Hand-over note after my visit to the national postal service's parcel centre.

The post is fitting its sorting halls with robot arms and buys the joint gears itself, by open tender, on a four-year framework. It needs a flat cylindrical gear reducer, sealed and greased, with its own input shaft and an output that carries the arm link directly. One version, 1,500 a year.

**Duty**
- Ratio 100 nominal; their servo can be set to the exact figure.
- 67 Nm rated at 2,000 rpm input, 157 Nm peak, 5,500 rpm input at most.
- The link puts 900 N on the output at 270 mm from its bearing, so 243 Nm of tilt, and up to 900 N along the axis.
- Play at the output: one arcminute at most.
- 8,000 hours at the rated point.
- Halls at 5 to 40 °C, full of paper dust. Any mounting attitude, and no grease on parcels.

**Fit (their joint exists already)**
- Housing side: 115 mm H7 register, twelve M4 threads evenly spaced on a 102 mm circle.
- Link side: 60 mm H7 recess, 4 mm deep, sixteen M4 bolts on a 77 mm circle. All bolts are class 8.8.
- Input: belt pulley with 14 mm bore, 25 mm hub, 5 mm key and M5 end screw. Belt pull up to 200 N at mid-hub.
- Depth from the mounting face, shaft end not counted: 52 mm at most. Mass: 2.3 kg at most.
- Brake and encoder are on their motor. Cables run outside the joint.

**Tender terms**
- Shaft bearings, shaft seal and screws must be standard sizes, because the post tenders spares separately.
- Price counts for half the score. We need to offer below €420.

We have our usual machine shop with gear cutting, heat treatment, grinding, sheet metal and assembly, and regular suppliers for castings, forgings, mouldings, extrusions, coatings, bearings and seals.

---

**What one arcminute and 52 mm rule out**

The peak of 157 Nm is a tooth force of 157 / 0.031 = 5 kN at a radius of 31 mm, about the most that fits inside an output bearing and a 102 mm bolt circle. One arcminute there is 0.009 mm. A planetary gear needs two stages for 100:1, and each mesh normally needs running clearance of more than that. A cycloidal disc in one stage needs about 101 pins; on a 90 mm circle they stand 2.8 mm apart, too fine for rolling pins.

A strain wave gear makes the ratio in one mesh with many teeth engaged at once. An oval cam bends a thin toothed tube, the flexspline, into a rigid internal gear, the circular spline. With 200 and 202 teeth, one shaft turn moves the output two teeth: 202 / 2 = 101 with the housing held, 100 with the output held. The servo is set to 101.

**A hat that leaves room for the shaft bearing**

A cup-shaped flexspline would bolt up through its floor, inside its 60 mm bore, and need another flange to reach the post's bolt circles. A hat turns its brim outward to the 102 mm circle, where the twelve bolts clamp it between input cover and outer ring. Its open middle takes the cover's boss, so the front shaft bearing lies inside the tube and adds no length.

The tube has a 60 mm bore and a 0.35 mm wall. Peak torque shears it at 157,000 / (2π × 30.2² × 0.35) = 78 MPa. Under the teeth the wall is up to 0.55 mm, and the 0.3 mm wave bends it at 210,000 × 0.28 × 3 × 0.3 / 30.3² = 58 MPa. Both are low against the roughly 1,000 MPa at which 42CrMo4 yields at 40 HRC. Fatigue isn't shown by this: the wave also rocks the knee and the 0.45 mm diaphragm twice a turn, and the tooth roots are notches.

**Teeth that fit while bent**

The flexspline gets stub involutes from a 14.5° hob. The bent tube flares toward its mouth, so the hob goes up to 0.1 mm deeper over the last 6.5 mm. The circular spline's flanks are two tangent arcs: a flat one that carries the load and a tight one that follows the entering tips. At mid-face the tips reach a radius of 31.4 mm on the long axis, 0.1 mm short of the root. On the short axis they pass 0.2 mm inside the spline's tips.

A cam sliding in the tube would not last 8,000 hours, so a bought flexible ball bearing, 45 × 60 × 9 mm, runs between them.

**One bearing for tilt, thrust and side load**

Two thin deep-groove ball bearings side by side, each 10 mm wide, would carry the tilt as 243 / 0.010 = 24 kN of side load each, about twice what that size stands. Instead, 40 crossed rollers of 6 mm run on an 85 mm pitch circle, in grooves ground straight into the outer and inner rings. Half of them face each way. Tilt loads the worst one with 4 × 243 / (0.085 × 20) × √2 = 810 N. The two 900 N forces add about 190 N. One kilonewton on 4.2 mm of contact gives about 1,700 MPa; hardened races stand 4,000 MPa at rest. The race is ground 0.002 mm under roller size, so the output does not rock.

A split ring would let the rollers in, but it adds a joint to grind and seal. Both rings stay whole. The rollers go in through an 8.5 mm hole in the inner ring, closed by a pinned plug. Two fully loaded rollers on the plug shear its 3 mm pin at 1,400 / 14.1 = 100 MPa.

**Holding the cam on the teeth's axis**

Peak output needs 157 / 101 = 1.55 Nm at the shaft, or 2.2 Nm at an assumed 70% efficiency. The post's motor supplies it through the key.

A floating cam coupling would centre itself but adds length and play, so the cam is one piece with the shaft. The shaft runs in a 6002 in the input cover and a 6900 in the output cover, 28.2 mm apart. The 200 N belt pull acts 26.5 mm in front of the 6002 and loads it with 200 × 54.7 / 28.2 = 388 N. The 6002 also takes the cam's thrust, estimated at up to 230 N. The 6900 floats on a wave washer.

The covers therefore have to place the cam. Their thin skirts are bored 0.03 mm tight on ground steel pilots. This grip spreads the input cover's rim, so the rim is turned slightly small and tapered, and becomes the 115 mm register once joined.

**Dust out, grease in**

A 15 × 25 × 5 mm lip seal closes the shaft; at 5,500 rpm its lip sees 4.3 m/s, easy for nitrile rubber. An 84 × 94 × 5 mm seal closes the main bearing. Four O-rings seal both faces of the flexspline's rim and of the circular spline.

**The post's bolts carry the torque**

At 4 kN each and 0.15 friction, the twelve bolts hold 12 × 4,000 × 0.15 × 0.051 = 367 Nm and the sixteen hold 370 Nm. Four M3 screws on each side only keep the unit together until then.

**Made for 1,500 a year at €420**

Covers in steel would add about 0.57 kg (110 cm³) and bring 2.0 kg to 2.6 kg, so they are aluminium 6061. They are turned from bar: a €25,000 die would cost €17 a unit in the first year, and the fits would still need turning. The circular spline's teeth run straight through, so one broach stroke cuts all 202.

The flexspline starts as a quenched and tempered forging and is turned thin afterwards, so no heat treatment can warp the thin wall. The rings are 100Cr6 tube, drilled soft, with only the race induction hardened. The 60,000 roller spacers a year justify a mould.

**Building it, and opening it again**

The rings are nested, the outer one 30 K warm, and rollers and spacers are fed in turn through the hole. Plug, pin and main seal follow, then the flexspline from the input side. The input cover goes on 40 K warm with its bearing. The shaft, carrying its flexible bearing, enters from the toothed mouth before any teeth mesh.

The circular spline is pressed into the warm output cover on an anvil, away from any bearing. After greasing, this lid slides on by hand while the shaft is turned until the teeth find their gaps. The shaft seal goes in last, from outside, and can be changed there once the pulley is off. For the shaft bearings, the shaft seal and the circlip behind it come out first, then the four output screws; the lid slides off and the shaft follows it. The flexspline and the main bearing's rollers lie behind a tight skirt. All of this belongs in our shop.

**Check against the note**

- Ratio: met, 100 with the output held and 101 as mounted.
- 67 and 157 Nm: the tube holds in static shear, the bolted joints by friction. The flexspline's fatigue at knee, diaphragm and tooth roots must be calculated before release, and the tooth flanks are to be tested.
- 5,500 rpm: seal speed is fine; heating is to be tested.
- 243 Nm tilt with 900 N radial and axial: met by calculation at the worst roller, and at the worst bolt. At the mounting face the tilt is 900 × 0.284 = 256 Nm, so that bolt sees 4 × 256 / (0.102 × 12) + 900 / 12 = 910 N against 4 kN of preload.
- One arcminute: to be tested, with the belt tight. One micron on the cam's radius is worth an estimated 4 arcseconds, and belt pull shifts the cam within the bearings' clearance.
- 8,000 hours: to be tested.
- Dust, leakage and attitude: to be tested.
- 5 to 40 °C: to be tested warm. The input cover's skirt loses its grip about 24 K above assembly temperature at the nominal fit, and about 8 K above it at the loosest, 0.01 mm; beyond that, bolt friction alone holds the centring. A 40 °C hall is already 20 K above a 20 °C shop, and the gear's own heat comes on top, so in most units the grip will go. If the warm test then shows more than one arcminute of play, both skirts must be bored tighter and the input cover's rim turned to suit.
- Depth: met, 46.5 mm.
- Mass: about 2.0 kg with grease, an estimate to be weighed.
- Joint, link and pulley sizes: met, with a 115 h7 register and twelve holes on 102 mm; a 60 h7 pilot, 3 mm high, and sixteen holes on 77 mm; a 14 h6 shaft with 25 mm for the hub, 5 mm keyway and M5 thread.
- Belt pull: the bearings carry it at rest, the 6002 with 388 N against a static rating of about 2.8 kN; its effect on play and life is to be tested.
- Standard spares: met for shaft bearings, shaft seal and screws.
- Price: not costed; parts and labour must be added up against the €420 before we bid. Bar-turned covers, the broached spline, the moulded spacers and the bought flexible bearing serve it.

One trade-off remains. The cam is ground to each measured pair of splines, so those three can only be replaced as a set. The teeth also carry a risk: part of the load crosses the flexspline's tip corners, which have to bed in; the first life test must look there. If that wear brings the play past one arcminute, the tips must be rounded.

The gear can be driven backward, and the motor's brake holds it only through the belt: if that breaks, the arm can fall on someone. Holding the arm after a belt break is missed. The pulley's hub fills the gear's shaft end, so this takes a second brake in the post's joint, one that grips the pulley itself and closes when the power goes or the belt breaks. Against the peak of 157 Nm it has to hold up to 157 / 101 = 1.55 Nm at the pulley, and more to stop an arm that is already falling. Its size, its room beside the belt and what tells it that the belt has broken must be settled with the post before release. The model does not have this brake yet.

design.py (build123d, millimetres) builds the pieces and their assembly, and ends with product, the parts list, where each made piece names the folder of its shop programs. Its other words: bodies: what moves as one, the first standing still; joins: how the copies of a body hold; joints: a tree, each at 0 in the pose drawn; flexible: thin and springy; couples: gears, screws, belts and cables; order: each copy with the way it comes from, and how far; show: about six seconds of the product at work; stands: false if it is held, hung or bolted down; mounted: what a wall, door or bench holds; bends: pressed aside as the other moves; part_of: the larger machine; carries: the load of its use; yearly: how many are made in a year; spec: the ratings, loads, sizes and flows of such a product; tolerances: datums, sizes and fits that matter, by piece.

FILE: design.py
"""Sealed strain wave gear unit, size 25, ratio 100: hat flexspline, solid input shaft, crossed roller main bearing.

The shaft, the covers and the rings have the gear's axis as their Z, which runs from the input side to the output side.
A size named *_AT is a depth behind the input cover's face.
"""
import math
from collections import namedtuple

from build123d import *


# ---- Common sizes
EDGE = 0.3  # broken edges
HOLE_EDGE = 0.2  # the broken mouths of the holes on the outside
LEAD = 0.5  # lead-in chamfers
PILOT_UNDER = 0.01  # the steel pilots are ground h5, this much under their round size
SKIRT_GRIP = 0.03  # the covers' thin skirts are bored P7, 0.01 to 0.06 tight on those pilots, so that the cam runs on the teeth's own axis
PILOT_BAND, SKIRT_BAND = [-0.005, 0.01], [-0.019, 0.016]  # h5 and P7, about the sizes as drawn
RELIEF_W, RELIEF_DEEP = 1.1, 0.2  # run-out grooves for the grinding wheel
M3, M3_CLEAR = 3, 3.4
M4, M4_CLEAR = 4, 4.5
M5 = 5
TAP_DRILL = {M3: 2.5, M4: 3.3, M5: 4.2}
BUTTON_SCREW_L, CAP_SCREW_L = 10, 16
DOWEL_D, DOWEL_SEAT, DOWEL_CLEAR, DOWEL_SINK = 3, 2.98, 3.2, 2.8  # clocking dowels, their reamed seats and blind holes
CORD, GLAND_W, GLAND_DEEP = 1, 1.5, 0.75  # O-ring cord and its face groove, 25% squeeze
RIM_ORING, SPLINE_ORING = 90, 67  # O-ring bores

# ---- Housing flange: 12 x M4 on PCD 102, pilots 115 h7 and 110 h7
COVER_D, COVER_W, COVER_PLATE = 115, 10, 4
# The skirt's grip spreads the cover's rim, most at the lip. Behind a short land the rim tapers to match, so that once joined it is the 115 h7 pilot.
COVER_LAND_D, COVER_LAND_W, COVER_LAND_BAND = COVER_D - 0.02, 2, [-0.015, 0.01]
COVER_LIP_D = COVER_LAND_D - 0.08
HOUSING_D, HOUSING_END_AT = 110, 26
OUTER_D = HOUSING_D - PILOT_UNDER  # the black ring and the flexspline's rim
COVER_BORE = OUTER_D - SKIRT_GRIP
HOUSING_PCD, HOUSING_BOLTS, HOUSING_BOLT_ANGLE = 102, 12, 15
SCREWS = 4  # in each of the two sets that keep the unit together
HEAD_BORE_D, HEAD_BORE_DEEP = 6.5, 2.8
HOUSING_DOWEL_ANGLE, HOUSING_DOWEL_L = 30, 8
WEB_D, WEB_T = 82, 5.5  # the cover is thicker inside the flexspline's rim
BOSS_D, BOSS_END_AT, BOSS_FILLET = 50, 21.5, 3

# ---- Output flange: 16 x M4 on PCD 77, pilot 60 h7
OUTPUT_D, OUTPUT_FACE_AT = 90, 43.5
PILOT_D, PILOT_H = 60, 3
OUTPUT_PCD, OUTPUT_BOLTS, OUTPUT_THREAD_L = 77, 16, 7
OUTPUT_BOLT_ANGLE = 180 / OUTPUT_BOLTS
OUTPUT_SKIRT = 6
CAP_BORE_D, CAP_BORE_DEEP = 6, 3.3
OUTPUT_SCREW_ANGLE = 45  # these screws pass through cover and spline into the inner ring, clear of its loading plug
OUTPUT_DOWEL_ANGLE, OUTPUT_DOWEL_L = 22.5, 14
MOUTH_ROOM_D, MOUTH_ROOM = 64.5, 0.8  # grease room behind the flexspline's mouth

# ---- Teeth
MODULE, PRESSURE_ANGLE = 0.3, 14.5
FLEX_TEETH, SPLINE_TEETH = 200, 202
FLEX_SHIFT, FLEX_TIP_D = 3.1, 62.2
# The bent tube flares, so the wave grows from 0.25 to 0.35 across the teeth. Toward the mouth they are cut deeper to match.
LEAD_RELIEF, LEAD_RELIEF_L = 0.1, 6.5  # radial, at the mouth, and the length over which it runs out
# The circular spline's flanks are two tangent arcs: a flat one from root to bend, on which the flexspline's flanks bear broadly,
# and a tight one from bend to tip, which follows the path of their tips. On the long axis both flanks touch
# across the whole face, without backlash; a quarter of all teeth carry the rated torque, and a tooth enters with 0.02 to spare.
SPLINE_TIP_D, SPLINE_BEND_D, SPLINE_ROOT_D = 62, 62.51, 63
GAP_AT_TIP, GAP_AT_BEND, GAP_AT_ROOT, FLANK_R = 0.72, 0.36, 0.2, 3
LONG_AXIS = 90  # the cam's; there, tooth stands in gap
WAVE = 0.3  # the cam stands out by this on its long axis and in on its short one
RATIO = SPLINE_TEETH / (SPLINE_TEETH - FLEX_TEETH)  # 101 with the housing held

# ---- Flexspline
RIM_AT, RIM_T, RIM_BORE, RIM_FILLET = COVER_PLATE, 3.3, 86, 1.2
FLEX_BORE, FLEX_WALL, FLEX_L = 60, 0.35, 33
DIAPHRAGM_T, KNEE_R = 0.45, 1.2
BAND_W, BAND_RAMP, MOUTH_LAND, MOUTH_D, MOUTH_LEAD = 8.5, 1.5, 0.5, 60.8, 0.2

# ---- Main bearing
OUTER_AT = RIM_AT + RIM_T
OUTER_W, OUTER_BORE = HOUSING_END_AT - OUTER_AT, 86
INNER_AT, INNER_W, INNER_D, INNER_BORE = 8, 20, 84, 64.5
RACE_AT, RACE_PCD = 14, 85
RACE_PRELOAD = 0.002  # the race is ground this much smaller than the rollers, so the output neither floats nor rocks
RACE_RELIEF_W, RACE_RELIEF_R = 1.5, 0.5
ROLLERS, ROLLER_D, ROLLER_L = 40, 6, 5.8
ROLLER_PITCH = 360 / ROLLERS
RACE_HALF = (ROLLER_D - RACE_PRELOAD) / math.sqrt(2)  # half the diagonal of the square that the two grooves form
# The spacers run 0.2 clear of the inner groove, which guides them. Their webs close the row to the 1.5 mm that the last roller needs to go in.
SPACER_D, SPACER_W, SPACER_WEB, SPACER_HOLE, SADDLE_R = 5, 1.55, 0.61, 2.3, 3.1
# Each lies on the shortest line between its two crossed rollers, which leans and runs a little inside the pitch circle.
SPACER_LEAN = math.atan(math.sin(math.radians(ROLLER_PITCH / 2)))
SPACER_PCD = RACE_PCD * math.cos(math.radians(ROLLER_PITCH / 2)) * math.cos(SPACER_LEAN) ** 2
CLOSE_UP = (RACE_PCD * math.sin(SPACER_LEAN) - ROLLER_D - SPACER_WEB) * ROLLERS / 2  # the row's play, to each side of the loading hole
PLUG_D, PLUG_PLAY, PLUG_ANGLE, PLUG_SUNK = 8.5, 0.005, 90, 0.1
PIN_L, PIN_RADIUS = 14, 35.4  # a solid dowel, as the plug carries rollers; its fit also seals the hole behind it
PIN_GRIP = 0.005  # m6, in holes ground to size through ring and plug
PIN_SEAT_BAND = [-0.006, 0]  # K6 in the ring: the pin is always tight there, and can't walk out against the diaphragm
PIN_DRILL, PIN_DRILL_PAST = DOWEL_D - 0.2, 0.7
DRIFT_D, DRIFT_RADIUS = 1.6, 36.6  # the pin is driven out through this hole, which stays clear of the O-ring
MAIN_SEAL_D, MAIN_SEAL_W = 94, 5
M3_THREAD_L = 7
DRILL_PAST = 2.5  # tap drill beyond the full thread

# ---- Circular spline
SPLINE_AT, SPLINE_D, SPLINE_W = INNER_AT + INNER_W, 85, 10
SPIGOT_D, SPIGOT_H = 67, 3
SPLINE_RIM_D = SPLINE_D - PILOT_UNDER
OUTPUT_BORE = SPLINE_RIM_D - SKIRT_GRIP
OUTPUT_AT = SPLINE_AT + SPLINE_W

# ---- Bearings and seal of the input shaft: bore, outside, width
FRONT_BEARING, FRONT_BEARING_AT = (15, 32, 9), 8.5  # 6002, held both ways in cover and shaft against the cam's thrust
REAR_BEARING, REAR_BEARING_AT = (10, 22, 6), 38.2  # 6900, floating on a wave washer
WAVE_BEARING, WAVE_BEARING_AT = (45, FLEX_BORE, 9), 27.5
SHAFT_SEAL, SHAFT_SEAL_AT = (15, 25, 5), 0.1
FRONT_RING_GAP, REAR_RING_GAP = (20.4, 21), (13.8, 14.4)  # diameters between their rings
FRONT_SEAT_D = FRONT_BEARING[1]  # H6, as the rear seat: only the inner rings are tight, and both bearings keep their clearance
JOURNAL_GRIP = 0.004  # k5
FRONT_JOURNAL_D, REAR_JOURNAL_D = FRONT_BEARING[0] + JOURNAL_GRIP, REAR_BEARING[0] + JOURNAL_GRIP
SEAL_TRACK_D = SHAFT_SEAL[0] - 0.03  # the 6002 slides over it without scoring it
LIP_GRIP = 0.2  # the seals' lips are drawn this much smaller than their tracks
SEAL_STOP_D, BEARING_STOP_D = 23, 28
Circlip = namedtuple("Circlip", "groove_d groove_w thick back lug eye")
BORE_CLIP = Circlip(33.7, 1.3, 1.2, 3.2, 4.4, 2.5)  # DIN 472 32 x 1.2
SHAFT_CLIP = Circlip(14.3, 1.1, 1, 2.2, 3.6, 1.7)  # DIN 471 15 x 1
FRONT_BEARING_END_AT, SHAFT_CLIP_AT = FRONT_BEARING_AT + FRONT_BEARING[2], FRONT_BEARING_AT - SHAFT_CLIP.groove_w
WASHER_BORE, WASHER_D, WASHER_T, WASHER_H, WASHER_GAP = 16.5, 21.5, 0.25, 1.2, 0.8  # about 20 N as fitted
BALLS, BALL_D, BALL_PCD, BALL_GROOVE = 23, 5.5, 52.5, 0.45
BALL_PLAY = 0.005  # in each groove; the cam's oversize takes it up
CAGE_T, CAGE_BACK, CAGE_W, POCKET_D = 2.2, 4.2, 5.6, 5.7

# ---- Input shaft: 14 h6 with a DIN 6885 keyway and an M5 centre thread
SHAFT_D, SHAFT_OUT, SHAFT_USABLE, SHAFT_CHAMFER = 14, 26, 25, 1
STEP_RELIEF_W = 0.5  # the narrow grooves in front of the seal track and of the cam
END_SINK_D = 6.6
END_THREAD_L = 10
KEY_W, KEYWAY_L, KEYWAY_DEEP, KEYWAY_START = 5, 22.5, 3, 1.5
KEYWAY_W = KEY_W - 0.03  # P9
FRONT_SHOULDER_D, SHOULDER_W, REAR_SHOULDER_D = 19, 5, 12.5
BODY_D, BODY_FILLET = 28, 1.2
CAM_D = WAVE_BEARING[0] + 0.02  # mean diameter: tight in the flexible bearing, which its oval also keys
CAM_W, CAM_FLANGE_D, CAM_FLANGE_W = 6.4, 47.5, 1.5
CAM_LEAD_D, CAM_LEAD = 44.6, 0.7  # a cone that leads the flexible bearing over the long axis
SNAP_GROOVE_D, SNAP_GROOVE_W, SNAP_D, SNAP_T, SNAP_GAP = 42.8, 1.6, 47.4, 1.5, 3  # snap ring SW 44
LAND_D, LAND_W = 44, 0.9
CAM_HOLES, CAM_HOLE_D, CAM_HOLE_PCD = 4, 5, 36  # grease passes through them
CENTRE_D = 3  # 60 degree centre for grinding
WAVE_MID_AT = WAVE_BEARING_AT + WAVE_BEARING[2] / 2
CAM_AT = WAVE_MID_AT - CAM_W / 2
SHAFT_END_AT = REAR_BEARING_AT + REAR_BEARING[2]
KEY_SEAT = Plane((KEYWAY_DEEP - SHAFT_D / 2, 0, KEYWAY_START + KEYWAY_L / 2 - SHAFT_OUT), x_dir=(0, 0, 1), z_dir=(-1, 0, 0))


# ---- Helpers
def rims(part, *places):
    """The circular edges about the axis at these (diameter, z)."""
    return [e for e in part.edges().filter_by(GeomType.CIRCLE) for d, z in places
            if abs(2 * e.radius - d) < 1e-3 and (e.arc_center - Vector(0, 0, z)).length < 1e-3]


def mouths(part, places, d, z):
    """The edges at the level z of the holes of the diameter d at these (x, y)."""
    return [e for e in part.edges().filter_by(GeomType.CIRCLE) for x, y in places
            if abs(2 * e.radius - d) < 1e-3 and (e.arc_center - Vector(x, y, z)).length < 1e-3]


def ring(outside, bore=0):
    with BuildSketch(mode=Mode.PRIVATE) as sketch:
        Circle(outside / 2)
        if bore:
            Circle(bore / 2, mode=Mode.SUBTRACT)
    return sketch.sketch


def level(z):
    return Plane.XY.offset(z)


def section(points, rounds=()):
    """Half a section through the axis from (diameter, z) corners; rounds: (corner's index, radius)."""
    with BuildSketch(mode=Mode.PRIVATE) as sketch:
        Polygon(*[(d / 2, z) for d, z in points], align=None)
        for index, radius in rounds:
            fillet(sketch.vertices().sort_by_distance((points[index][0] / 2, points[index][1], 0))[0], radius)
    return Plane.XZ * sketch.sketch


def circle_of(pcd, count, angle=0):
    """The (x, y) of evenly spaced holes."""
    turns = [math.radians(angle + 360 * k / count) for k in range(count)]
    return [(pcd / 2 * math.cos(t), pcd / 2 * math.sin(t)) for t in turns]


HOUSING_BOLT_XY = circle_of(HOUSING_PCD, HOUSING_BOLTS, HOUSING_BOLT_ANGLE)
HOUSING_SCREW_XY = circle_of(HOUSING_PCD, SCREWS)
HOUSING_DOWEL_XY = circle_of(HOUSING_PCD, 1, HOUSING_DOWEL_ANGLE)
OUTPUT_BOLT_XY = circle_of(OUTPUT_PCD, OUTPUT_BOLTS, OUTPUT_BOLT_ANGLE)
OUTPUT_SCREW_XY = circle_of(OUTPUT_PCD, SCREWS, OUTPUT_SCREW_ANGLE)
OUTPUT_DOWEL_XY = circle_of(OUTPUT_PCD, 1, OUTPUT_DOWEL_ANGLE)
CAM_HOLE_XY = circle_of(CAM_HOLE_PCD, CAM_HOLES, 45)


def holes(places, d, z, depth):
    """Plain holes from the level z, toward +Z or (negative depth) toward -Z."""
    with BuildSketch(level(z), mode=Mode.PRIVATE) as sketch:
        with Locations(*places):
            Circle(d / 2)
    extrude(sketch.sketch, depth, dir=(0, 0, 1), mode=Mode.SUBTRACT)


def blind_threads(places, size, z, length):
    """Tapped blind holes from the level z: the thread, and the tap drill beyond it."""
    holes(places, size, z, length)
    holes(places, TAP_DRILL[size], z, length + math.copysign(DRILL_PAST, length))


def flank(shift, d):
    """Half the angle that a tooth of the flexspline spans at the diameter d."""
    angle = math.radians(PRESSURE_ANGLE)
    there = math.acos(MODULE * FLEX_TEETH * math.cos(angle) / d)
    return (math.pi / 2 + 2 * shift * math.tan(angle)) / FLEX_TEETH + math.tan(angle) - angle - math.tan(there) + there


def flex_gap(deeper):
    """A gap of the flexspline about +X, with the hob fed in by so much more."""
    shift = FLEX_SHIFT - deeper / MODULE
    root_d, top_d = MODULE * (FLEX_TEETH - 2.5 + 2 * shift), FLEX_TIP_D + MODULE
    side = [Vector(d / 2, 0).rotate(Axis.Z, 180 / FLEX_TEETH - math.degrees(flank(shift, d))) for d in (root_d, (root_d + top_d) / 2, top_d)]
    other = [Vector(point.X, -point.Y) for point in side]
    with BuildSketch(mode=Mode.PRIVATE) as gap:
        with BuildLine():
            ThreePointArc(*other)
            Line(other[-1], side[-1])
            ThreePointArc(*side[::-1])
            Line(side[0], other[0])
        make_face()
    return gap.sketch


def spline_gap():
    """A gap of the circular spline about +X, open toward the bore."""
    widths = (SPLINE_TIP_D, GAP_AT_TIP), (SPLINE_BEND_D, GAP_AT_BEND), (SPLINE_ROOT_D, GAP_AT_ROOT)
    tip, bend, root = (Vector(math.sqrt(d ** 2 - gap ** 2) / 2, gap / 2) for d, gap in widths)
    inside = tip.X - MODULE
    with BuildSketch(mode=Mode.PRIVATE) as gap:
        with BuildLine():
            bearing = RadiusArc(root, bend, FLANK_R)
            entry = TangentArc(bend, tip, tangent=bearing % 1)
            mirror([bearing, entry], Plane.XZ)
            Polyline((tip.X, -tip.Y), (inside, -tip.Y), (inside, tip.Y), tip)
            Line(root, (root.X, -root.Y))
        make_face()
    return gap.sketch


def race_groove(side, z):
    """The 90 degree groove with its relief as (diameter, z) corners; side 1 in the outer ring, -1 in the inner."""
    apex, w = RACE_PCD + side * 2 * RACE_HALF, RACE_RELIEF_W / 2
    foot = apex - side * RACE_RELIEF_W
    return [(RACE_PCD, z - RACE_HALF), (foot, z - w), (apex, z - w), (apex, z + w), (foot, z + w), (RACE_PCD, z + RACE_HALF)]


RELIEF_CORNERS = [(2, RACE_RELIEF_R), (3, RACE_RELIEF_R)]


def oval(d):
    """Half axes (x, y) of a circle of the diameter d as the cam bends it."""
    return d / 2 - WAVE, d / 2 + WAVE


# ---- Made pieces
def make_input_cover():
    """Z = 0 is the outer face."""
    seal_floor = SHAFT_SEAL_AT + SHAFT_SEAL[2]
    with BuildPart() as cover:
        revolve(section([(0, 0), (COVER_LAND_D, 0), (COVER_LAND_D, COVER_LAND_W), (COVER_LIP_D, COVER_W), (0, COVER_W)]), Axis.Z)
        holes([(0, 0)], COVER_BORE, COVER_PLATE, COVER_W)  # the skirt pilots on the flexspline's rim and the outer ring
        extrude(ring(WEB_D), WEB_T)
        extrude(ring(BOSS_D), BOSS_END_AT)
        fillet(rims(cover, (BOSS_D, WEB_T)), BOSS_FILLET)
        holes([(0, 0)], SEAL_STOP_D, 0, BOSS_END_AT)
        holes([(0, 0)], SHAFT_SEAL[1], 0, seal_floor)  # seat of the shaft seal, 25 H8
        holes([(0, 0)], FRONT_SEAT_D, FRONT_BEARING_AT, BOSS_END_AT)  # seat of the 6002, 32 H6
        holes([(0, 0)], BEARING_STOP_D, FRONT_BEARING_AT, -EDGE)
        holes([(0, 0)], BORE_CLIP.groove_d, FRONT_BEARING_END_AT, BORE_CLIP.groove_w)
        chamfer(rims(cover, (COVER_LAND_D, 0), (COVER_LIP_D, COVER_W), (COVER_BORE, COVER_W), (SHAFT_SEAL[1], 0)), EDGE)
        chamfer(rims(cover, (FRONT_SEAT_D, BOSS_END_AT), (BOSS_D, BOSS_END_AT)), LEAD)
        holes(HOUSING_BOLT_XY, M4_CLEAR, 0, COVER_PLATE)
        holes(HOUSING_SCREW_XY, M3_CLEAR, 0, COVER_PLATE)
        holes(HOUSING_SCREW_XY, HEAD_BORE_D, 0, HEAD_BORE_DEEP)
        chamfer(mouths(cover, HOUSING_BOLT_XY, M4_CLEAR, 0) + mouths(cover, HOUSING_SCREW_XY, HEAD_BORE_D, 0), HOLE_EDGE)
        holes(HOUSING_DOWEL_XY, DOWEL_CLEAR, COVER_PLATE, -DOWEL_SINK)
    return cover.part


def make_flexspline():
    """Z = 0 is the rim's face toward the cover."""
    # In the unit its mouth is bent oval by WAVE. It is drawn round, as made, so it lies that far in the flexible bearing on the long axis,
    # and its tips reach 0.1 into the circular spline all round in place of 0.4 in two zones
    rim_d, tube_d = OUTER_D, FLEX_BORE + 2 * FLEX_WALL
    floor, band_end = RIM_T - DIAPHRAGM_T, FLEX_L - MOUTH_LAND
    band = band_end - BAND_W
    wall = [(rim_d, 0), (rim_d, RIM_T), (tube_d, RIM_T), (tube_d, band - BAND_RAMP), (FLEX_TIP_D, band), (FLEX_TIP_D, band_end),
            (MOUTH_D, FLEX_L), (FLEX_BORE, FLEX_L), (FLEX_BORE, floor), (RIM_BORE, floor), (RIM_BORE, 0)]
    with BuildPart() as gap:
        for z, deeper in ((band - BAND_RAMP, 0), (FLEX_L - LEAD_RELIEF_L, 0), (FLEX_L, LEAD_RELIEF)):
            with BuildSketch(level(z)):
                add(flex_gap(deeper))
        loft(ruled=True)
    with BuildPart() as flexspline:
        revolve(section(wall, [(2, KNEE_R), (8, KNEE_R + FLEX_WALL), (9, RIM_FILLET)]), Axis.Z)
        chamfer(rims(flexspline, (rim_d, 0), (rim_d, RIM_T), (RIM_BORE, 0)), EDGE)
        chamfer(rims(flexspline, (FLEX_BORE, FLEX_L)), MOUTH_LEAD)
        extrude(ring(RIM_ORING + 2 * GLAND_W, RIM_ORING), GLAND_DEEP, mode=Mode.SUBTRACT)
        holes(HOUSING_BOLT_XY, M4_CLEAR, 0, RIM_T)
        holes(HOUSING_SCREW_XY, M3_CLEAR, 0, RIM_T)
        holes(HOUSING_DOWEL_XY, DOWEL_SEAT, 0, RIM_T)
        with PolarLocations(0, FLEX_TEETH, LONG_AXIS + 180 / FLEX_TEETH):
            add(gap.part, mode=Mode.SUBTRACT)
    return flexspline.part


def make_outer_ring():
    """Z = 0 is the face that bears on the flexspline's rim."""
    outside, seal_floor = OUTER_D, OUTER_W - MAIN_SEAL_W - EDGE
    with BuildPart() as outer:
        extrude(ring(outside, OUTER_BORE), OUTER_W)
        revolve(section(race_groove(1, RACE_AT - OUTER_AT), RELIEF_CORNERS), Axis.Z, mode=Mode.SUBTRACT)
        holes([(0, 0)], MAIN_SEAL_D, seal_floor, OUTER_W)
        chamfer(rims(outer, (outside, OUTER_W), (OUTER_BORE, 0), (MAIN_SEAL_D, OUTER_W)), LEAD)
        chamfer(rims(outer, (outside, 0)), EDGE)
        extrude(ring(RIM_ORING + 2 * GLAND_W, RIM_ORING), GLAND_DEEP, mode=Mode.SUBTRACT)
        holes(HOUSING_BOLT_XY, M4_CLEAR, 0, OUTER_W)
        chamfer(mouths(outer, HOUSING_BOLT_XY, M4_CLEAR, OUTER_W), HOLE_EDGE)
        blind_threads(HOUSING_SCREW_XY, M3, 0, M3_THREAD_L)
        holes(HOUSING_DOWEL_XY, DOWEL_CLEAR, 0, DOWEL_SINK)
    return outer.part


def make_inner_ring():
    """Z = 0 is the face toward the diaphragm. The rollers go in through the radial hole on +Y."""
    race = RACE_AT - INNER_AT
    with BuildPart() as inner:
        extrude(ring(INNER_D, INNER_BORE), INNER_W)
        revolve(section(race_groove(-1, race), RELIEF_CORNERS), Axis.Z, mode=Mode.SUBTRACT)
        holes([(0, 0)], SPIGOT_D, INNER_W, -SPIGOT_H - LEAD)
        holes([(0, 0)], SPLINE_ORING + 2 * GLAND_W, INNER_W, -GLAND_DEEP)
        chamfer(rims(inner, (INNER_D, 0), (INNER_D, INNER_W), (INNER_BORE, 0)), LEAD)
        chamfer(rims(inner, (SPIGOT_D, INNER_W - GLAND_DEEP)), EDGE)
        blind_threads(OUTPUT_BOLT_XY, M4, INNER_W, -OUTPUT_THREAD_L)
        blind_threads(OUTPUT_SCREW_XY, M3, INNER_W, -M3_THREAD_L)
        holes(OUTPUT_DOWEL_XY, DOWEL_CLEAR, INNER_W, -DOWEL_SINK)
        with BuildSketch(Plane.XZ):
            with Locations((0, race)):
                Circle(PLUG_D / 2)
        extrude(amount=-INNER_D, mode=Mode.SUBTRACT)
        with Locations((0, INNER_BORE / 2, race)):  # lead-in of the loading hole
            Cone(PLUG_D / 2 + 2 * LEAD, PLUG_D / 2, 2 * LEAD, rotation=(-90, 0, 0), mode=Mode.SUBTRACT)
        holes([(0, PIN_RADIUS)], DOWEL_D, 0, PIN_L + LEAD)
        holes([(0, PIN_RADIUS)], PIN_DRILL, 0, PIN_L + LEAD + PIN_DRILL_PAST)
        holes([(0, DRIFT_RADIUS)], DRIFT_D, INNER_W, PIN_L + LEAD - INNER_W)
    return inner.part


def make_loading_plug():
    """Its origin is on the gear's axis, level with the race. It is ground with the inner ring, whose groove it carries flush across the loading hole."""
    with BuildPart() as plug:
        with BuildSketch(Plane.XZ.offset(-INNER_BORE / 2 - EDGE)):
            Circle((PLUG_D - PLUG_PLAY) / 2)
        extrude(amount=-(INNER_D - INNER_BORE) / 2 + EDGE + PLUG_SUNK)
        chamfer(plug.edges().filter_by(GeomType.CIRCLE).sort_by(Axis.Y)[0], EDGE)
        revolve(section(race_groove(-1, 0)), Axis.Z, mode=Mode.SUBTRACT)
        holes([(0, PIN_RADIUS)], DOWEL_D, -PLUG_D, 2 * PLUG_D)
    return plug.part


def make_roller_spacer():
    """A disc with a grease hole and a saddle in each face, the two crossed like the rollers between which it runs."""
    with BuildPart() as spacer:
        extrude(ring(SPACER_D, SPACER_HOLE), SPACER_W / 2, both=True)
        with Locations((0, 0, SADDLE_R + SPACER_WEB / 2)):
            Cylinder(SADDLE_R, ROLLER_D, rotation=(90, 0, 0), mode=Mode.SUBTRACT)
        with Locations((0, 0, -SADDLE_R - SPACER_WEB / 2)):
            Cylinder(SADDLE_R, ROLLER_D, rotation=(0, 90, 0), mode=Mode.SUBTRACT)
    return spacer.part


def make_circular_spline():
    """Z = 0 is the face that bears on the inner ring."""
    outside, spigot = SPLINE_RIM_D, SPIGOT_D - PILOT_UNDER
    with BuildPart() as gap:
        extrude(level(-SPIGOT_H) * spline_gap(), SPIGOT_H + SPLINE_W, dir=(0, 0, 1))
    with BuildPart() as spline:
        extrude(ring(outside, SPLINE_TIP_D), SPLINE_W)
        extrude(ring(spigot, SPLINE_TIP_D), -SPIGOT_H)
        chamfer(rims(spline, (outside, 0), (outside, SPLINE_W)), LEAD)
        chamfer(rims(spline, (spigot, -SPIGOT_H), (SPLINE_TIP_D, -SPIGOT_H), (SPLINE_TIP_D, SPLINE_W)), EDGE)
        holes(OUTPUT_BOLT_XY, M4_CLEAR, 0, SPLINE_W)
        holes(OUTPUT_SCREW_XY, M3_CLEAR, 0, SPLINE_W)
        holes(OUTPUT_DOWEL_XY, DOWEL_SEAT, 0, SPLINE_W)
        with PolarLocations(0, SPLINE_TEETH, LONG_AXIS):
            add(gap.part, mode=Mode.SUBTRACT)
    return spline.part


def make_output_cover():
    """Z = 0 is the face that bears on the circular spline."""
    flange = OUTPUT_FACE_AT - OUTPUT_AT
    with BuildPart() as cover:
        extrude(ring(OUTPUT_D), flange)
        extrude(ring(OUTPUT_D, OUTPUT_BORE), -OUTPUT_SKIRT)  # the skirt pilots on the circular spline
        extrude(ring(PILOT_D), flange + PILOT_H)
        holes([(0, 0)], MOUTH_ROOM_D, 0, MOUTH_ROOM)
        holes([(0, 0)], REAR_BEARING[1], 0, SHAFT_END_AT + WASHER_GAP - OUTPUT_AT)  # seat of the 6900, 22 H6
        chamfer(rims(cover, (OUTPUT_D, flange), (PILOT_D, flange + PILOT_H), (OUTPUT_BORE, -OUTPUT_SKIRT)), LEAD)
        chamfer(rims(cover, (OUTPUT_D, -OUTPUT_SKIRT), (REAR_BEARING[1], MOUTH_ROOM)), EDGE)
        extrude(ring(SPLINE_ORING + 2 * GLAND_W, SPLINE_ORING), GLAND_DEEP, mode=Mode.SUBTRACT)
        holes(OUTPUT_BOLT_XY, M4_CLEAR, 0, flange)
        holes(OUTPUT_SCREW_XY, M3_CLEAR, 0, flange)
        holes(OUTPUT_SCREW_XY, CAP_BORE_D, flange, -CAP_BORE_DEEP)
        chamfer(mouths(cover, OUTPUT_BOLT_XY, M4_CLEAR, flange) + mouths(cover, OUTPUT_SCREW_XY, CAP_BORE_D, flange), HOLE_EDGE)
        holes(OUTPUT_DOWEL_XY, DOWEL_CLEAR, 0, DOWEL_SINK)
    return cover.part


def make_input_shaft():
    """Z = 0 is level with the cover's face; the cam's long axis is Y."""
    step, shoulder = SHAFT_USABLE - SHAFT_OUT, FRONT_BEARING_END_AT
    flange, cam_end = CAM_AT - CAM_FLANGE_W, CAM_AT + CAM_W
    land = cam_end + SNAP_GROOVE_W
    with BuildPart() as shaft:
        for d, start, end in [(SHAFT_D, -SHAFT_OUT, step), (SEAL_TRACK_D, step, SHAFT_CLIP_AT), (SHAFT_CLIP.groove_d, SHAFT_CLIP_AT, FRONT_BEARING_AT),
                              (FRONT_JOURNAL_D, FRONT_BEARING_AT, shoulder), (FRONT_SHOULDER_D, shoulder, shoulder + SHOULDER_W),
                              (BODY_D, shoulder + SHOULDER_W, flange), (CAM_FLANGE_D, flange, CAM_AT), (SNAP_GROOVE_D, cam_end, land),
                              (LAND_D, land, land + LAND_W), (REAR_SHOULDER_D, land, REAR_BEARING_AT), (REAR_JOURNAL_D, land, SHAFT_END_AT)]:
            extrude(level(start) * ring(d), end - start)
        with BuildSketch(level(CAM_AT)):
            Ellipse(*oval(CAM_D))
        extrude(amount=CAM_W)
        lead_d = CAM_LEAD_D + 2 * CAM_LEAD
        revolve(section([(CAM_LEAD_D, cam_end), (lead_d, cam_end), (lead_d, cam_end - CAM_LEAD)]), Axis.Z, mode=Mode.SUBTRACT)
        fillet(rims(shaft, (BODY_D, flange)), BODY_FILLET)
        chamfer(rims(shaft, (SHAFT_D, -SHAFT_OUT)), SHAFT_CHAMFER)
        chamfer(rims(shaft, (BODY_D, shoulder + SHOULDER_W), (REAR_JOURNAL_D, SHAFT_END_AT)), LEAD)
        chamfer(rims(shaft, (SEAL_TRACK_D, step), (CAM_FLANGE_D, flange), (LAND_D, land + LAND_W)), EDGE)
        for d, start, width in [(SHAFT_D, step, -STEP_RELIEF_W), (FRONT_JOURNAL_D, shoulder, -RELIEF_W), (REAR_JOURNAL_D, REAR_BEARING_AT, RELIEF_W)]:
            extrude(level(start) * ring(d + 1, d - 2 * RELIEF_DEEP), width, mode=Mode.SUBTRACT)
        extrude(level(CAM_AT) * ring(CAM_FLANGE_D, LAND_D), STEP_RELIEF_W, mode=Mode.SUBTRACT)
        holes(CAM_HOLE_XY, CAM_HOLE_D, flange, land + LAND_W - flange)
        blind_threads([(0, 0)], M5, -SHAFT_OUT, END_THREAD_L)
        revolve(section([(0, -SHAFT_OUT), (END_SINK_D, -SHAFT_OUT), (0, END_SINK_D * math.sin(math.radians(60)) - SHAFT_OUT)]), Axis.Z, mode=Mode.SUBTRACT)
        revolve(section([(0, SHAFT_END_AT), (CENTRE_D, SHAFT_END_AT), (0, SHAFT_END_AT - CENTRE_D * math.sin(math.radians(60)))]), Axis.Z, mode=Mode.SUBTRACT)
        with BuildSketch(KEY_SEAT):
            SlotOverall(KEYWAY_L, KEYWAY_W)
        extrude(amount=KEY_W, mode=Mode.SUBTRACT)
    return shaft.part


# ---- Bought pieces
def make_circlip(clip, side):
    """As it sits in its groove, tapering from its back to the lugs on +X; side 1 on a shaft, -1 in a bore."""
    seat = clip.groove_d / 2
    lug_r = seat + side * clip.lug / 2
    eyes = [(math.sqrt(lug_r ** 2 - y ** 2), y) for y in (-0.75 * clip.lug, 0.75 * clip.lug)]
    edges = [(0, seat), (-side * clip.back / 4, seat + side * clip.back * 3 / 4)]
    with BuildPart() as circlip:
        with BuildSketch():
            for (x, radius), mode in zip(edges[::-side], (Mode.ADD, Mode.SUBTRACT)):
                with Locations((x, 0)):
                    Circle(radius, mode=mode)
            with Locations(*eyes):
                Circle(0.49 * clip.lug)
                Circle(clip.eye / 2, mode=Mode.SUBTRACT)
            with Locations((seat, 0)):
                Rectangle(seat, 0.8 * clip.lug, mode=Mode.SUBTRACT)
        extrude(amount=clip.thick)
    return circlip.part


def make_roller():
    with BuildPart() as roller:
        Cylinder(ROLLER_D / 2, ROLLER_L)
        chamfer(roller.edges().filter_by(GeomType.CIRCLE), EDGE)
    return roller.part


def make_bearing_inner_ring(bearing, gap):
    bore, _, width = bearing
    with BuildPart() as race:
        extrude(ring(gap[0], bore), width)
    return race.part


def make_bearing_outer_ring(bearing, gap):
    _, outside, width = bearing
    with BuildPart() as race:
        extrude(ring(outside, gap[1]), width)
        chamfer(rims(race, (outside, 0), (outside, width)), EDGE)
    return race.part


def ball_track():
    """The oval tube that the flexible bearing's two grooves leave for its balls."""
    with BuildPart(mode=Mode.PRIVATE) as tube:
        with BuildLine() as track:
            EllipticalCenterArc((0, 0), *oval(BALL_PCD), start_angle=0, arc_size=360)
        with BuildSketch(Plane(track.line @ 0, z_dir=track.line % 0)):
            Circle(BALL_D / 2 + BALL_PLAY)
        sweep(path=track.line)
    return tube.part


def make_wave_bearing_inner_ring():
    """Oval, as it sits on the cam. Z = 0 is the plane of the balls, in all four parts of this bearing."""
    with BuildPart() as race:
        with BuildSketch():
            Ellipse(*oval(BALL_PCD - BALL_D + 2 * BALL_GROOVE))
            Ellipse(*oval(WAVE_BEARING[0]), mode=Mode.SUBTRACT)
        extrude(amount=CAM_W / 2, both=True)
        add(ball_track(), mode=Mode.SUBTRACT)
    return race.part


def make_wave_bearing_outer_ring():
    """Oval, as the balls bend it; on the long axis it presses the flexspline out by WAVE."""
    with BuildPart() as race:
        with BuildSketch():
            Ellipse(*oval(WAVE_BEARING[1]))
        extrude(amount=WAVE_BEARING[2] / 2, both=True)
        chamfer(race.edges().filter_by(GeomType.ELLIPSE), EDGE)
        with BuildSketch():
            Ellipse(*oval(BALL_PCD + BALL_D - 2 * BALL_GROOVE))
        extrude(amount=WAVE_BEARING[2], both=True, mode=Mode.SUBTRACT)
        add(ball_track(), mode=Mode.SUBTRACT)
    return race.part


BALL_XY = [(x * oval(BALL_PCD)[0], y * oval(BALL_PCD)[1]) for x, y in circle_of(2, BALLS, 90)]


def make_wave_bearing_ball():
    with BuildPart() as ball:
        Sphere(BALL_D / 2)
    return ball.part


def make_wave_bearing_cage():
    """A polyamide crown whose back faces the diaphragm."""
    with BuildPart() as cage:
        extrude(level(-CAGE_BACK) * ring(BALL_PCD + CAGE_T, BALL_PCD - CAGE_T), CAGE_W)
        with Locations(*BALL_XY):
            Sphere(POCKET_D / 2, mode=Mode.SUBTRACT)
    return cage.part


def make_snap_ring():
    with BuildPart() as snap:
        with BuildSketch():
            Circle(SNAP_D / 2)
            Circle(SNAP_GROOVE_D / 2, mode=Mode.SUBTRACT)
            with Locations((SNAP_D / 2, 0)):
                Rectangle(SNAP_D / 2, SNAP_GAP, mode=Mode.SUBTRACT)
        extrude(amount=SNAP_T)
    return snap.part


def make_wave_washer():
    """Three waves, at its free height; Z = 0 is its middle."""
    mean, width, rise = (WASHER_D + WASHER_BORE) / 4, (WASHER_D - WASHER_BORE) / 2, (WASHER_H - WASHER_T) / 2
    with BuildPart() as washer:
        for start in range(0, 360, 120):
            for angle in range(start, start + 121, 10):
                with BuildSketch(Plane.XZ.rotated((0, 0, angle))):
                    with Locations((mean, rise * math.cos(math.radians(3 * angle)))):
                        Rectangle(width, WASHER_T)
            loft()
    return washer.part


def make_lip_seal(bore, outside, width):
    """Rubber on a steel case, with a dust lip and a sprung main lip; Z = 0 is the air side."""
    lip = bore - LIP_GRIP
    wall = [(outside - 2 * EDGE, 0), (outside, EDGE), (outside, width - LEAD), (outside - 2 * EDGE, width), (outside - 2.2, width),
            (outside - 2.2, 1.2), (bore + 3.4, 1.2), (bore + 2.4, 2), (bore + 2.4, width - 0.6), (bore + 1.4, width - 0.6),
            (lip, width - 1.5), (lip, width - 1.8), (bore + 1.2, 1.5), (lip, 0.3), (lip, 0), (bore + 2.6, 0.5), (bore + 3.8, 0)]
    with BuildPart() as seal:
        revolve(section(wall), Axis.Z)
        with Locations((0, 0, width - 1.6)):
            Torus(bore / 2 + 1.6, 0.6)  # garter spring
    return seal.part


def make_o_ring(bore):
    with BuildPart() as o_ring:
        Torus((bore + CORD) / 2, CORD / 2)
    return o_ring.part


def make_cap_screw():
    """ISO 4762 M3."""
    with BuildPart() as screw:
        extrude(ring(5.5), 3)
        extrude(ring(M3), -CAP_SCREW_L)
        chamfer(rims(screw, (5.5, 3), (M3, -CAP_SCREW_L)), EDGE)
        with BuildSketch(level(3)):
            RegularPolygon(2.5 / 2, 6, major_radius=False)
        extrude(amount=-1.65, mode=Mode.SUBTRACT)
    return screw.part


def make_button_screw():
    """ISO 7380 M3."""
    with BuildPart() as screw:
        with BuildSketch(Plane.XZ):
            with BuildLine():
                Polyline((1.3, 1.65), (0, 1.65), (0, -BUTTON_SCREW_L), (M3 / 2 - EDGE, -BUTTON_SCREW_L), (M3 / 2, EDGE - BUTTON_SCREW_L), (M3 / 2, 0), (2.85, 0), (2.85, 0.3))
                RadiusArc((2.85, 0.3), (1.3, 1.65), -3)
            make_face()
        revolve(axis=Axis.Z)
        with BuildSketch(level(1.65)):
            RegularPolygon(2 / 2, 6, major_radius=False)
        extrude(amount=-1.1, mode=Mode.SUBTRACT)
    return screw.part


def make_pin(d, length):
    with BuildPart() as pin:
        extrude(ring(d), length)
        chamfer(rims(pin, (d, 0), (d, length)), d / 10)
    return pin.part


# ---- Assembly: the axis lies level, along X, with the shaft toward +X
AXIS_HEIGHT = COVER_D / 2
FRAME = Location(Plane((0, 0, AXIS_HEIGHT), x_dir=(0, -1, 0), z_dir=(-1, 0, 0)))
FLIP = Rot(180, 0, 0)


def at(depth, xy=(0, 0), angle=0):
    return FRAME * Rot(0, 0, angle) * Pos(*xy, depth)


def in_race(k, pcd=RACE_PCD):
    """The k-th place in the race, counted from the loading hole."""
    return at(RACE_AT, (pcd / 2, 0), PLUG_ANGLE + k * ROLLER_PITCH)

if __name__ == "__main__":
    roller, spacer, ball = make_roller(), make_roller_spacer(), make_wave_bearing_ball()
    button_screw, cap_screw = make_button_screw(), make_cap_screw()
    rim_o_ring, spline_o_ring = make_o_ring(RIM_ORING), make_o_ring(SPLINE_ORING)
    assembly = Compound(children=[
        at(OUTER_AT) * make_outer_ring(),  # Outer ring-1
        at(0) * make_input_cover(),  # Input cover-1
        at(RIM_AT) * make_flexspline(),  # Flexspline-1
        at(INNER_AT) * make_inner_ring(),  # Inner ring-1
        at(RACE_AT) * make_loading_plug(),  # Loading plug-1
        at(INNER_AT + EDGE, (0, PIN_RADIUS)) * make_pin(DOWEL_D + PIN_GRIP, PIN_L),  # Plug pin-1
        *[in_race(k) * Rot(0, 45 * (-1) ** k, 0) * roller for k in range(ROLLERS)],  # Roller
        *[in_race(k + 0.5, SPACER_PCD) * Rot(math.degrees(SPACER_LEAN) * (-1) ** k, 0, 0) * Rot(0, 45 * (-1) ** k, 0) * Rot(90, 0, 0) * spacer for k in range(ROLLERS)],  # Roller spacer
        at(HOUSING_END_AT - EDGE) * FLIP * make_lip_seal(INNER_D, MAIN_SEAL_D, MAIN_SEAL_W),  # Main seal-1
        at(SPLINE_AT) * make_circular_spline(),  # Circular spline-1
        at(OUTPUT_AT) * make_output_cover(),  # Output cover-1
        at(0) * make_input_shaft(),  # Input shaft-1
        at(SHAFT_CLIP_AT) * make_circlip(SHAFT_CLIP, 1),  # Shaft circlip-1
        at(FRONT_BEARING_END_AT + BORE_CLIP.groove_w - BORE_CLIP.thick) * make_circlip(BORE_CLIP, -1),  # Bore circlip-1
        at(WAVE_MID_AT) * make_wave_bearing_inner_ring(),  # Wave bearing inner ring-1
        at(WAVE_MID_AT) * make_wave_bearing_outer_ring(),  # Wave bearing outer ring-1
        at(WAVE_MID_AT) * make_wave_bearing_cage(),  # Wave bearing cage-1
        *[at(WAVE_MID_AT, xy) * ball for xy in BALL_XY],  # Wave bearing ball
        at(CAM_AT + CAM_W) * make_snap_ring(),  # Snap ring-1
        at(FRONT_BEARING_AT) * make_bearing_inner_ring(FRONT_BEARING, FRONT_RING_GAP),  # Front bearing inner ring-1
        at(FRONT_BEARING_AT) * make_bearing_outer_ring(FRONT_BEARING, FRONT_RING_GAP),  # Front bearing outer ring-1
        at(REAR_BEARING_AT) * make_bearing_inner_ring(REAR_BEARING, REAR_RING_GAP),  # Rear bearing inner ring-1
        at(REAR_BEARING_AT) * make_bearing_outer_ring(REAR_BEARING, REAR_RING_GAP),  # Rear bearing outer ring-1
        at(SHAFT_END_AT + WASHER_GAP / 2) * make_wave_washer(),  # Wave washer-1
        at(SHAFT_SEAL_AT) * make_lip_seal(*SHAFT_SEAL),  # Shaft seal-1
        *[at(face + GLAND_DEEP / 2) * rim_o_ring for face in (RIM_AT, OUTER_AT)],  # Rim O-ring
        *[at(face + GLAND_DEEP / 2) * spline_o_ring for face in (SPLINE_AT - GLAND_DEEP, OUTPUT_AT)],  # Spline O-ring
        at(RIM_AT + (RIM_T - HOUSING_DOWEL_L) / 2, HOUSING_DOWEL_XY[0]) * make_pin(DOWEL_D, HOUSING_DOWEL_L),  # Rim dowel-1
        at(SPLINE_AT + (SPLINE_W - OUTPUT_DOWEL_L) / 2, OUTPUT_DOWEL_XY[0]) * make_pin(DOWEL_D, OUTPUT_DOWEL_L),  # Spline dowel-1
        *[at(HEAD_BORE_DEEP, xy) * FLIP * button_screw for xy in HOUSING_SCREW_XY],  # Cover screw
        *[at(OUTPUT_FACE_AT - CAP_BORE_DEEP, xy) * cap_screw for xy in OUTPUT_SCREW_XY],  # Output screw
    ])


def copies(name, count):
    return [f"{name}-{k + 1}" for k in range(count)]


CENTRE, INPUT_SIDE, OUTPUT_SIDE = [0, 0, AXIS_HEIGHT], [1, 0, 0], [-1, 0, 0]
WAVE_BEARING_NAME = "flexible ball bearing 45 x 60 x 9"
WAVE_BEARING_PARTS = ["Wave bearing outer ring-1", "Wave bearing inner ring-1", "Wave bearing cage-1", *copies("Wave bearing ball", BALLS)]


def loading():
    """Rollers and spacers go in turn through the loading hole and round the race, the farthest first; the row closes up for the last roller."""
    steps = []
    for half in sorted(range(1 - ROLLERS, ROLLERS + 1), key=lambda h: -abs(h)):
        name = f"{'Roller spacer' if half % 2 else 'Roller'}-{half // 2 % ROLLERS + 1}"
        step = {"put": [name], "from": [0, 0, -1], "travel": 20}
        if half:
            step["turn"] = {"at": CENTRE, "axis": OUTPUT_SIDE, "angle": -half * ROLLER_PITCH / 2}
        else:
            step["aside"] = {"Roller spacer-1": [0, CLOSE_UP, 0], f"Roller spacer-{ROLLERS}": [0, -CLOSE_UP, 0]}
        steps.append(step)
    return steps


product = {
    "name": "Strain wave gear unit, size 25, ratio 100, with input shaft",
    "yearly": 1500,
    "part_of": "robot joint",
    "stands": False,
    # The buyer's 12 and 16 bolts M4 clamp the two stacks and carry torque and tilt; they are not drawn
    "mounted": ["Outer ring-1"],
    "pieces": {
        "Input cover": {"folder": "input_cover", "material": "aluminium 6061-T6", "finish": "aluminium"},
        "Output cover": {"folder": "output_cover", "material": "aluminium 6061-T6", "finish": "aluminium"},
        "Flexspline": {"folder": "flexspline", "material": "alloy steel 42CrMo4", "finish": "steel", "flexible": True},
        "Circular spline": {"folder": "circular_spline", "material": "alloy steel 42CrMo4", "finish": "steel"},
        "Input shaft": {"folder": "input_shaft", "material": "alloy steel 42CrMo4", "finish": "steel"},
        "Outer ring": {"folder": "outer_ring", "material": "bearing steel 100Cr6", "finish": "blackened steel"},
        "Inner ring": {"folder": "inner_ring", "material": "bearing steel 100Cr6", "finish": "steel"},
        "Loading plug": {"folder": "loading_plug", "material": "bearing steel 100Cr6", "finish": "steel"},
        "Roller spacer": {"folder": "roller_spacer", "material": "PA6", "finish": "white plastic"},
        "Roller": {"bought": "bearing roller 6 x 5.8 G2, in size groups of 0.001", "material": "bearing steel 100Cr6", "finish": "steel", "grams": 1.3},
        "Plug pin": {"bought": f"ISO2338 {DOWEL_D}x{PIN_L}"},
        "Wave bearing inner ring": {"bought": WAVE_BEARING_NAME, "material": "bearing steel 100Cr6", "finish": "steel", "grams": 11},
        "Wave bearing outer ring": {"bought": WAVE_BEARING_NAME, "material": "bearing steel 100Cr6", "finish": "steel", "grams": 21},
        "Wave bearing ball": {"bought": WAVE_BEARING_NAME, "material": "bearing steel 100Cr6", "finish": "chrome", "grams": 0.7},
        "Wave bearing cage": {"bought": WAVE_BEARING_NAME, "material": "PA6", "finish": "#d8c9a0 plastic", "grams": 1.2},
        "Snap ring": {"bought": "snap ring SW 44 x 1.5", "material": "spring steel", "finish": "blackened steel", "grams": 3.6, "flexible": True},
        "Front bearing inner ring": {"bought": "BEARING 6002"},
        "Front bearing outer ring": {"bought": "BEARING 6002"},
        "Rear bearing inner ring": {"bought": "BEARING 6900"},
        "Rear bearing outer ring": {"bought": "BEARING 6900"},
        "Wave washer": {"bought": "wave washer 16.5 x 21.5 x 0.25", "material": "spring steel", "finish": "blackened steel", "grams": 0.3, "flexible": True},
        "Shaft seal": {"bought": "radial shaft seal TC 15 x 25 x 5", "material": "rubber NBR", "finish": "black rubber", "grams": 3},
        "Main seal": {"bought": "radial shaft seal 84 x 94 x 5", "material": "rubber NBR", "finish": "black rubber", "grams": 13},
        "Rim O-ring": {"bought": f"ORING {RIM_ORING}x{CORD}", "material": "rubber NBR"},
        "Spline O-ring": {"bought": f"ORING {SPLINE_ORING}x{CORD}", "material": "rubber NBR"},
        "Shaft circlip": {"bought": "circlip DIN 471 15 x 1", "material": "spring steel", "finish": "blackened steel", "grams": 0.7, "flexible": True},
        "Bore circlip": {"bought": "circlip DIN 472 32 x 1.2", "material": "spring steel", "finish": "blackened steel", "grams": 2.2, "flexible": True},
        "Rim dowel": {"bought": f"ISO2338 {DOWEL_D}x{HOUSING_DOWEL_L}"},
        "Spline dowel": {"bought": f"ISO2338 {DOWEL_D}x{OUTPUT_DOWEL_L}"},
        # All eight screws go in with threadlocker at 1.2 N m, which is not listed as a join
        "Cover screw": {"bought": f"ISO7380 M3x{BUTTON_SCREW_L}", "finish": "blackened steel"},
        "Output screw": {"bought": f"ISO4762 M3x{CAP_SCREW_L}", "finish": "blackened steel"},
    },
    "bodies": {
        "housing": ["Outer ring-1"],
        "output": ["Inner ring-1", "Loading plug-1", "Plug pin-1", "Circular spline-1", "Output cover-1", "Spline dowel-1",
                   "Rear bearing outer ring-1", "Wave washer-1", *copies("Spline O-ring", 2),
                   *copies("Output screw", SCREWS), *copies("Roller", ROLLERS), *copies("Roller spacer", ROLLERS)],
        "input": ["Input shaft-1", "Shaft circlip-1", "Snap ring-1", "Front bearing inner ring-1", "Rear bearing inner ring-1", *WAVE_BEARING_PARTS],
    },
    "joins": [
        ["Main seal-1", "Outer ring-1", "press"],
        ["Shaft seal-1", "Input cover-1", "press"],
        ["Input cover-1", "Outer ring-1", "press"],
        ["Input cover-1", "Flexspline-1", "press"],
        ["Output cover-1", "Circular spline-1", "press"],
        ["Front bearing inner ring-1", "Input shaft-1", "press"],
        ["Rear bearing inner ring-1", "Input shaft-1", "press"],
        ["Wave bearing inner ring-1", "Input shaft-1", "press"],
        ["Snap ring-1", "Input shaft-1", "snap"],
        ["Shaft circlip-1", "Input shaft-1", "snap"],
        ["Bore circlip-1", "Input cover-1", "snap"],
        ["Plug pin-1", "Inner ring-1", "press"],
        ["Rim dowel-1", "Flexspline-1", "press"],
        ["Spline dowel-1", "Circular spline-1", "press"],
    ],
    "joints": [
        {"name": "input", "type": "hinge", "on": "housing", "moves": "input", "at": CENTRE, "axis": INPUT_SIDE},
        {"name": "output", "type": "hinge", "on": "housing", "moves": "output", "at": [-RACE_AT, 0, AXIS_HEIGHT], "axis": INPUT_SIDE},
    ],
    # The wave generator bends the standing flexspline's 200 teeth into the circular spline's 202
    "couples": [{"follows": "output", "drive": "input", "ratio": 1 / RATIO, "between": ["Circular spline-1", "Wave bearing outer ring-1"]}],
    "bends": [["Flexspline-1", "Wave bearing outer ring-1"]],
    "order": [
        {"put": ["Outer ring-1"]},
        {"put": ["Inner ring-1"], "from": OUTPUT_SIDE, "travel": 30},
        # The rollers' size group is chosen to the gauged race; the outer ring is 30 K warm, which lifts the preload while they go in
        *loading(),
        {"put": ["Loading plug-1"], "from": [0, 0, -1], "travel": 20},
        {"put": ["Plug pin-1"], "from": INPUT_SIDE, "travel": 20},
        {"put": ["Main seal-1"], "from": OUTPUT_SIDE, "travel": 45},
        {"put": ["Rim O-ring-2"], "from": INPUT_SIDE, "travel": 10},
        {"group": "hat", "steps": [{"put": ["Flexspline-1"]}, {"put": ["Rim dowel-1"], "from": INPUT_SIDE, "travel": 15}]},
        {"put": ["@hat"], "from": INPUT_SIDE, "travel": 50},
        {"put": ["Rim O-ring-1"], "from": INPUT_SIDE, "travel": 65},
        {"group": "cover", "steps": [
            {"put": ["Input cover-1"]},
            {"put": ["Front bearing outer ring-1", "Front bearing inner ring-1"], "from": OUTPUT_SIDE, "travel": 20},
            {"put": ["Bore circlip-1"], "from": OUTPUT_SIDE, "travel": 25}]},
        # The cover goes on by hand, 40 K warm, which opens its skirt by 0.1; cooling, it centres the flexspline on the outer ring
        {"put": ["@cover"], "from": INPUT_SIDE, "travel": 100},
        {"put": copies("Cover screw", SCREWS), "from": INPUT_SIDE, "travel": 120},
        {"group": "wave generator", "steps": [
            {"put": ["Input shaft-1"]},
            {"put": WAVE_BEARING_PARTS, "from": OUTPUT_SIDE, "travel": 25},
            {"put": ["Snap ring-1"], "from": OUTPUT_SIDE, "travel": 15},
            {"put": ["Rear bearing outer ring-1", "Rear bearing inner ring-1"], "from": OUTPUT_SIDE, "travel": 15}]},
        # No teeth mesh yet, and the mouth is in plain view. A sleeve through the open seal seat backs the 6002's inner ring for the light press.
        {"put": ["@wave generator"], "from": OUTPUT_SIDE, "travel": 110},
        {"put": ["Shaft circlip-1"], "from": INPUT_SIDE, "travel": 120},
        {"put": ["Spline O-ring-1"], "from": OUTPUT_SIDE, "travel": 50},
        {"group": "spline", "steps": [{"put": ["Circular spline-1"]}, {"put": ["Spline dowel-1"], "from": OUTPUT_SIDE, "travel": 20}]},
        # The cover lies on its output face on a ring anvil, 40 K warm, and the spline is pressed into its skirt, so no force passes a bearing.
        # Two guide pins of the anvil stand in the bolt holes and clock the spline until its dowel enters.
        {"group": "lid", "steps": [
            {"put": ["Output cover-1"]},
            {"put": ["Wave washer-1", "Spline O-ring-2"], "from": INPUT_SIDE, "travel": 20},
            {"put": ["@spline"], "from": INPUT_SIDE, "travel": 40}]},
        # The grease goes in here and also keeps the washer in the cover; it is not drawn
        # Once cool, the lid is slid over the bent flexspline by hand, with no press: the shaft is turned slowly until tooth finds gap at both
        # ends of the long axis, for only then does the 6900 enter its seat; then the inner ring is turned until the dowel drops in.
        {"put": ["@lid"], "from": OUTPUT_SIDE, "travel": 170},
        # The screws are tightened crosswise with the shaft at 100 rpm
        {"put": copies("Output screw", SCREWS), "from": OUTPUT_SIDE, "travel": 190},
        # A thin sleeve covers keyway and step while the lips pass
        {"put": ["Shaft seal-1"], "from": INPUT_SIDE, "travel": 125},
    ],
    "tolerances": {
        "Input cover": {"features": [{"at": [COVER_LAND_D / 2, 0, COVER_LAND_W / 2], "size": COVER_LAND_BAND}, {"at": [COVER_BORE / 2, 0, OUTER_AT], "size": SKIRT_BAND}]},
        "Flexspline": {"features": [{"at": [OUTER_D / 2, 0, RIM_T / 2], "size": PILOT_BAND}]},
        "Outer ring": {"features": [{"at": [OUTER_D / 2, 0, OUTER_W / 2], "size": PILOT_BAND}]},
        "Inner ring": {"features": [{"at": [DOWEL_D / 2, PIN_RADIUS, z], "size": PIN_SEAT_BAND} for z in (2 * LEAD, PIN_L - LEAD)]},
        "Output cover": {"features": [{"at": [OUTPUT_BORE / 2, 0, -OUTPUT_SKIRT / 2], "size": SKIRT_BAND}]},
        "Circular spline": {"features": [{"at": [SPLINE_RIM_D / 2, 0, SPLINE_W / 2], "size": PILOT_BAND}]},
    },
    "show": [{"move": {"input": 720}, "seconds": 2, "steady": True}, {"move": {"input": 180 * RATIO}, "seconds": 4, "steady": True}],
    "carries": [{"on": ["Output cover-1"], "newtons": 900}, {"on": ["Output cover-1"], "newtons": 900, "way": INPUT_SIDE}],
    # Rated 67 N m at 2000 rpm, peak 157 N m, 5500 rpm at most. Motor, brake, encoder and cables belong to the host machine.
    "spec": {
        "size": [SHAFT_OUT + OUTPUT_FACE_AT + PILOT_H, COVER_D, COVER_D],
        "grams": 2000,
        "mates": [["Input cover-1", f"PCD {HOUSING_PCD}"], ["Output cover-1", f"PCD {OUTPUT_PCD}"], ["Input shaft-1", "M5"]],
        "loads": [{"joint": "output", "newton_metres": 157},
                  {"on": "Inner ring-1", "newtons": 900, "way": [0, 0, -1], "at": [-RACE_AT - 270, 0, AXIS_HEIGHT]}],  # 243 N m of tilt
    },
}
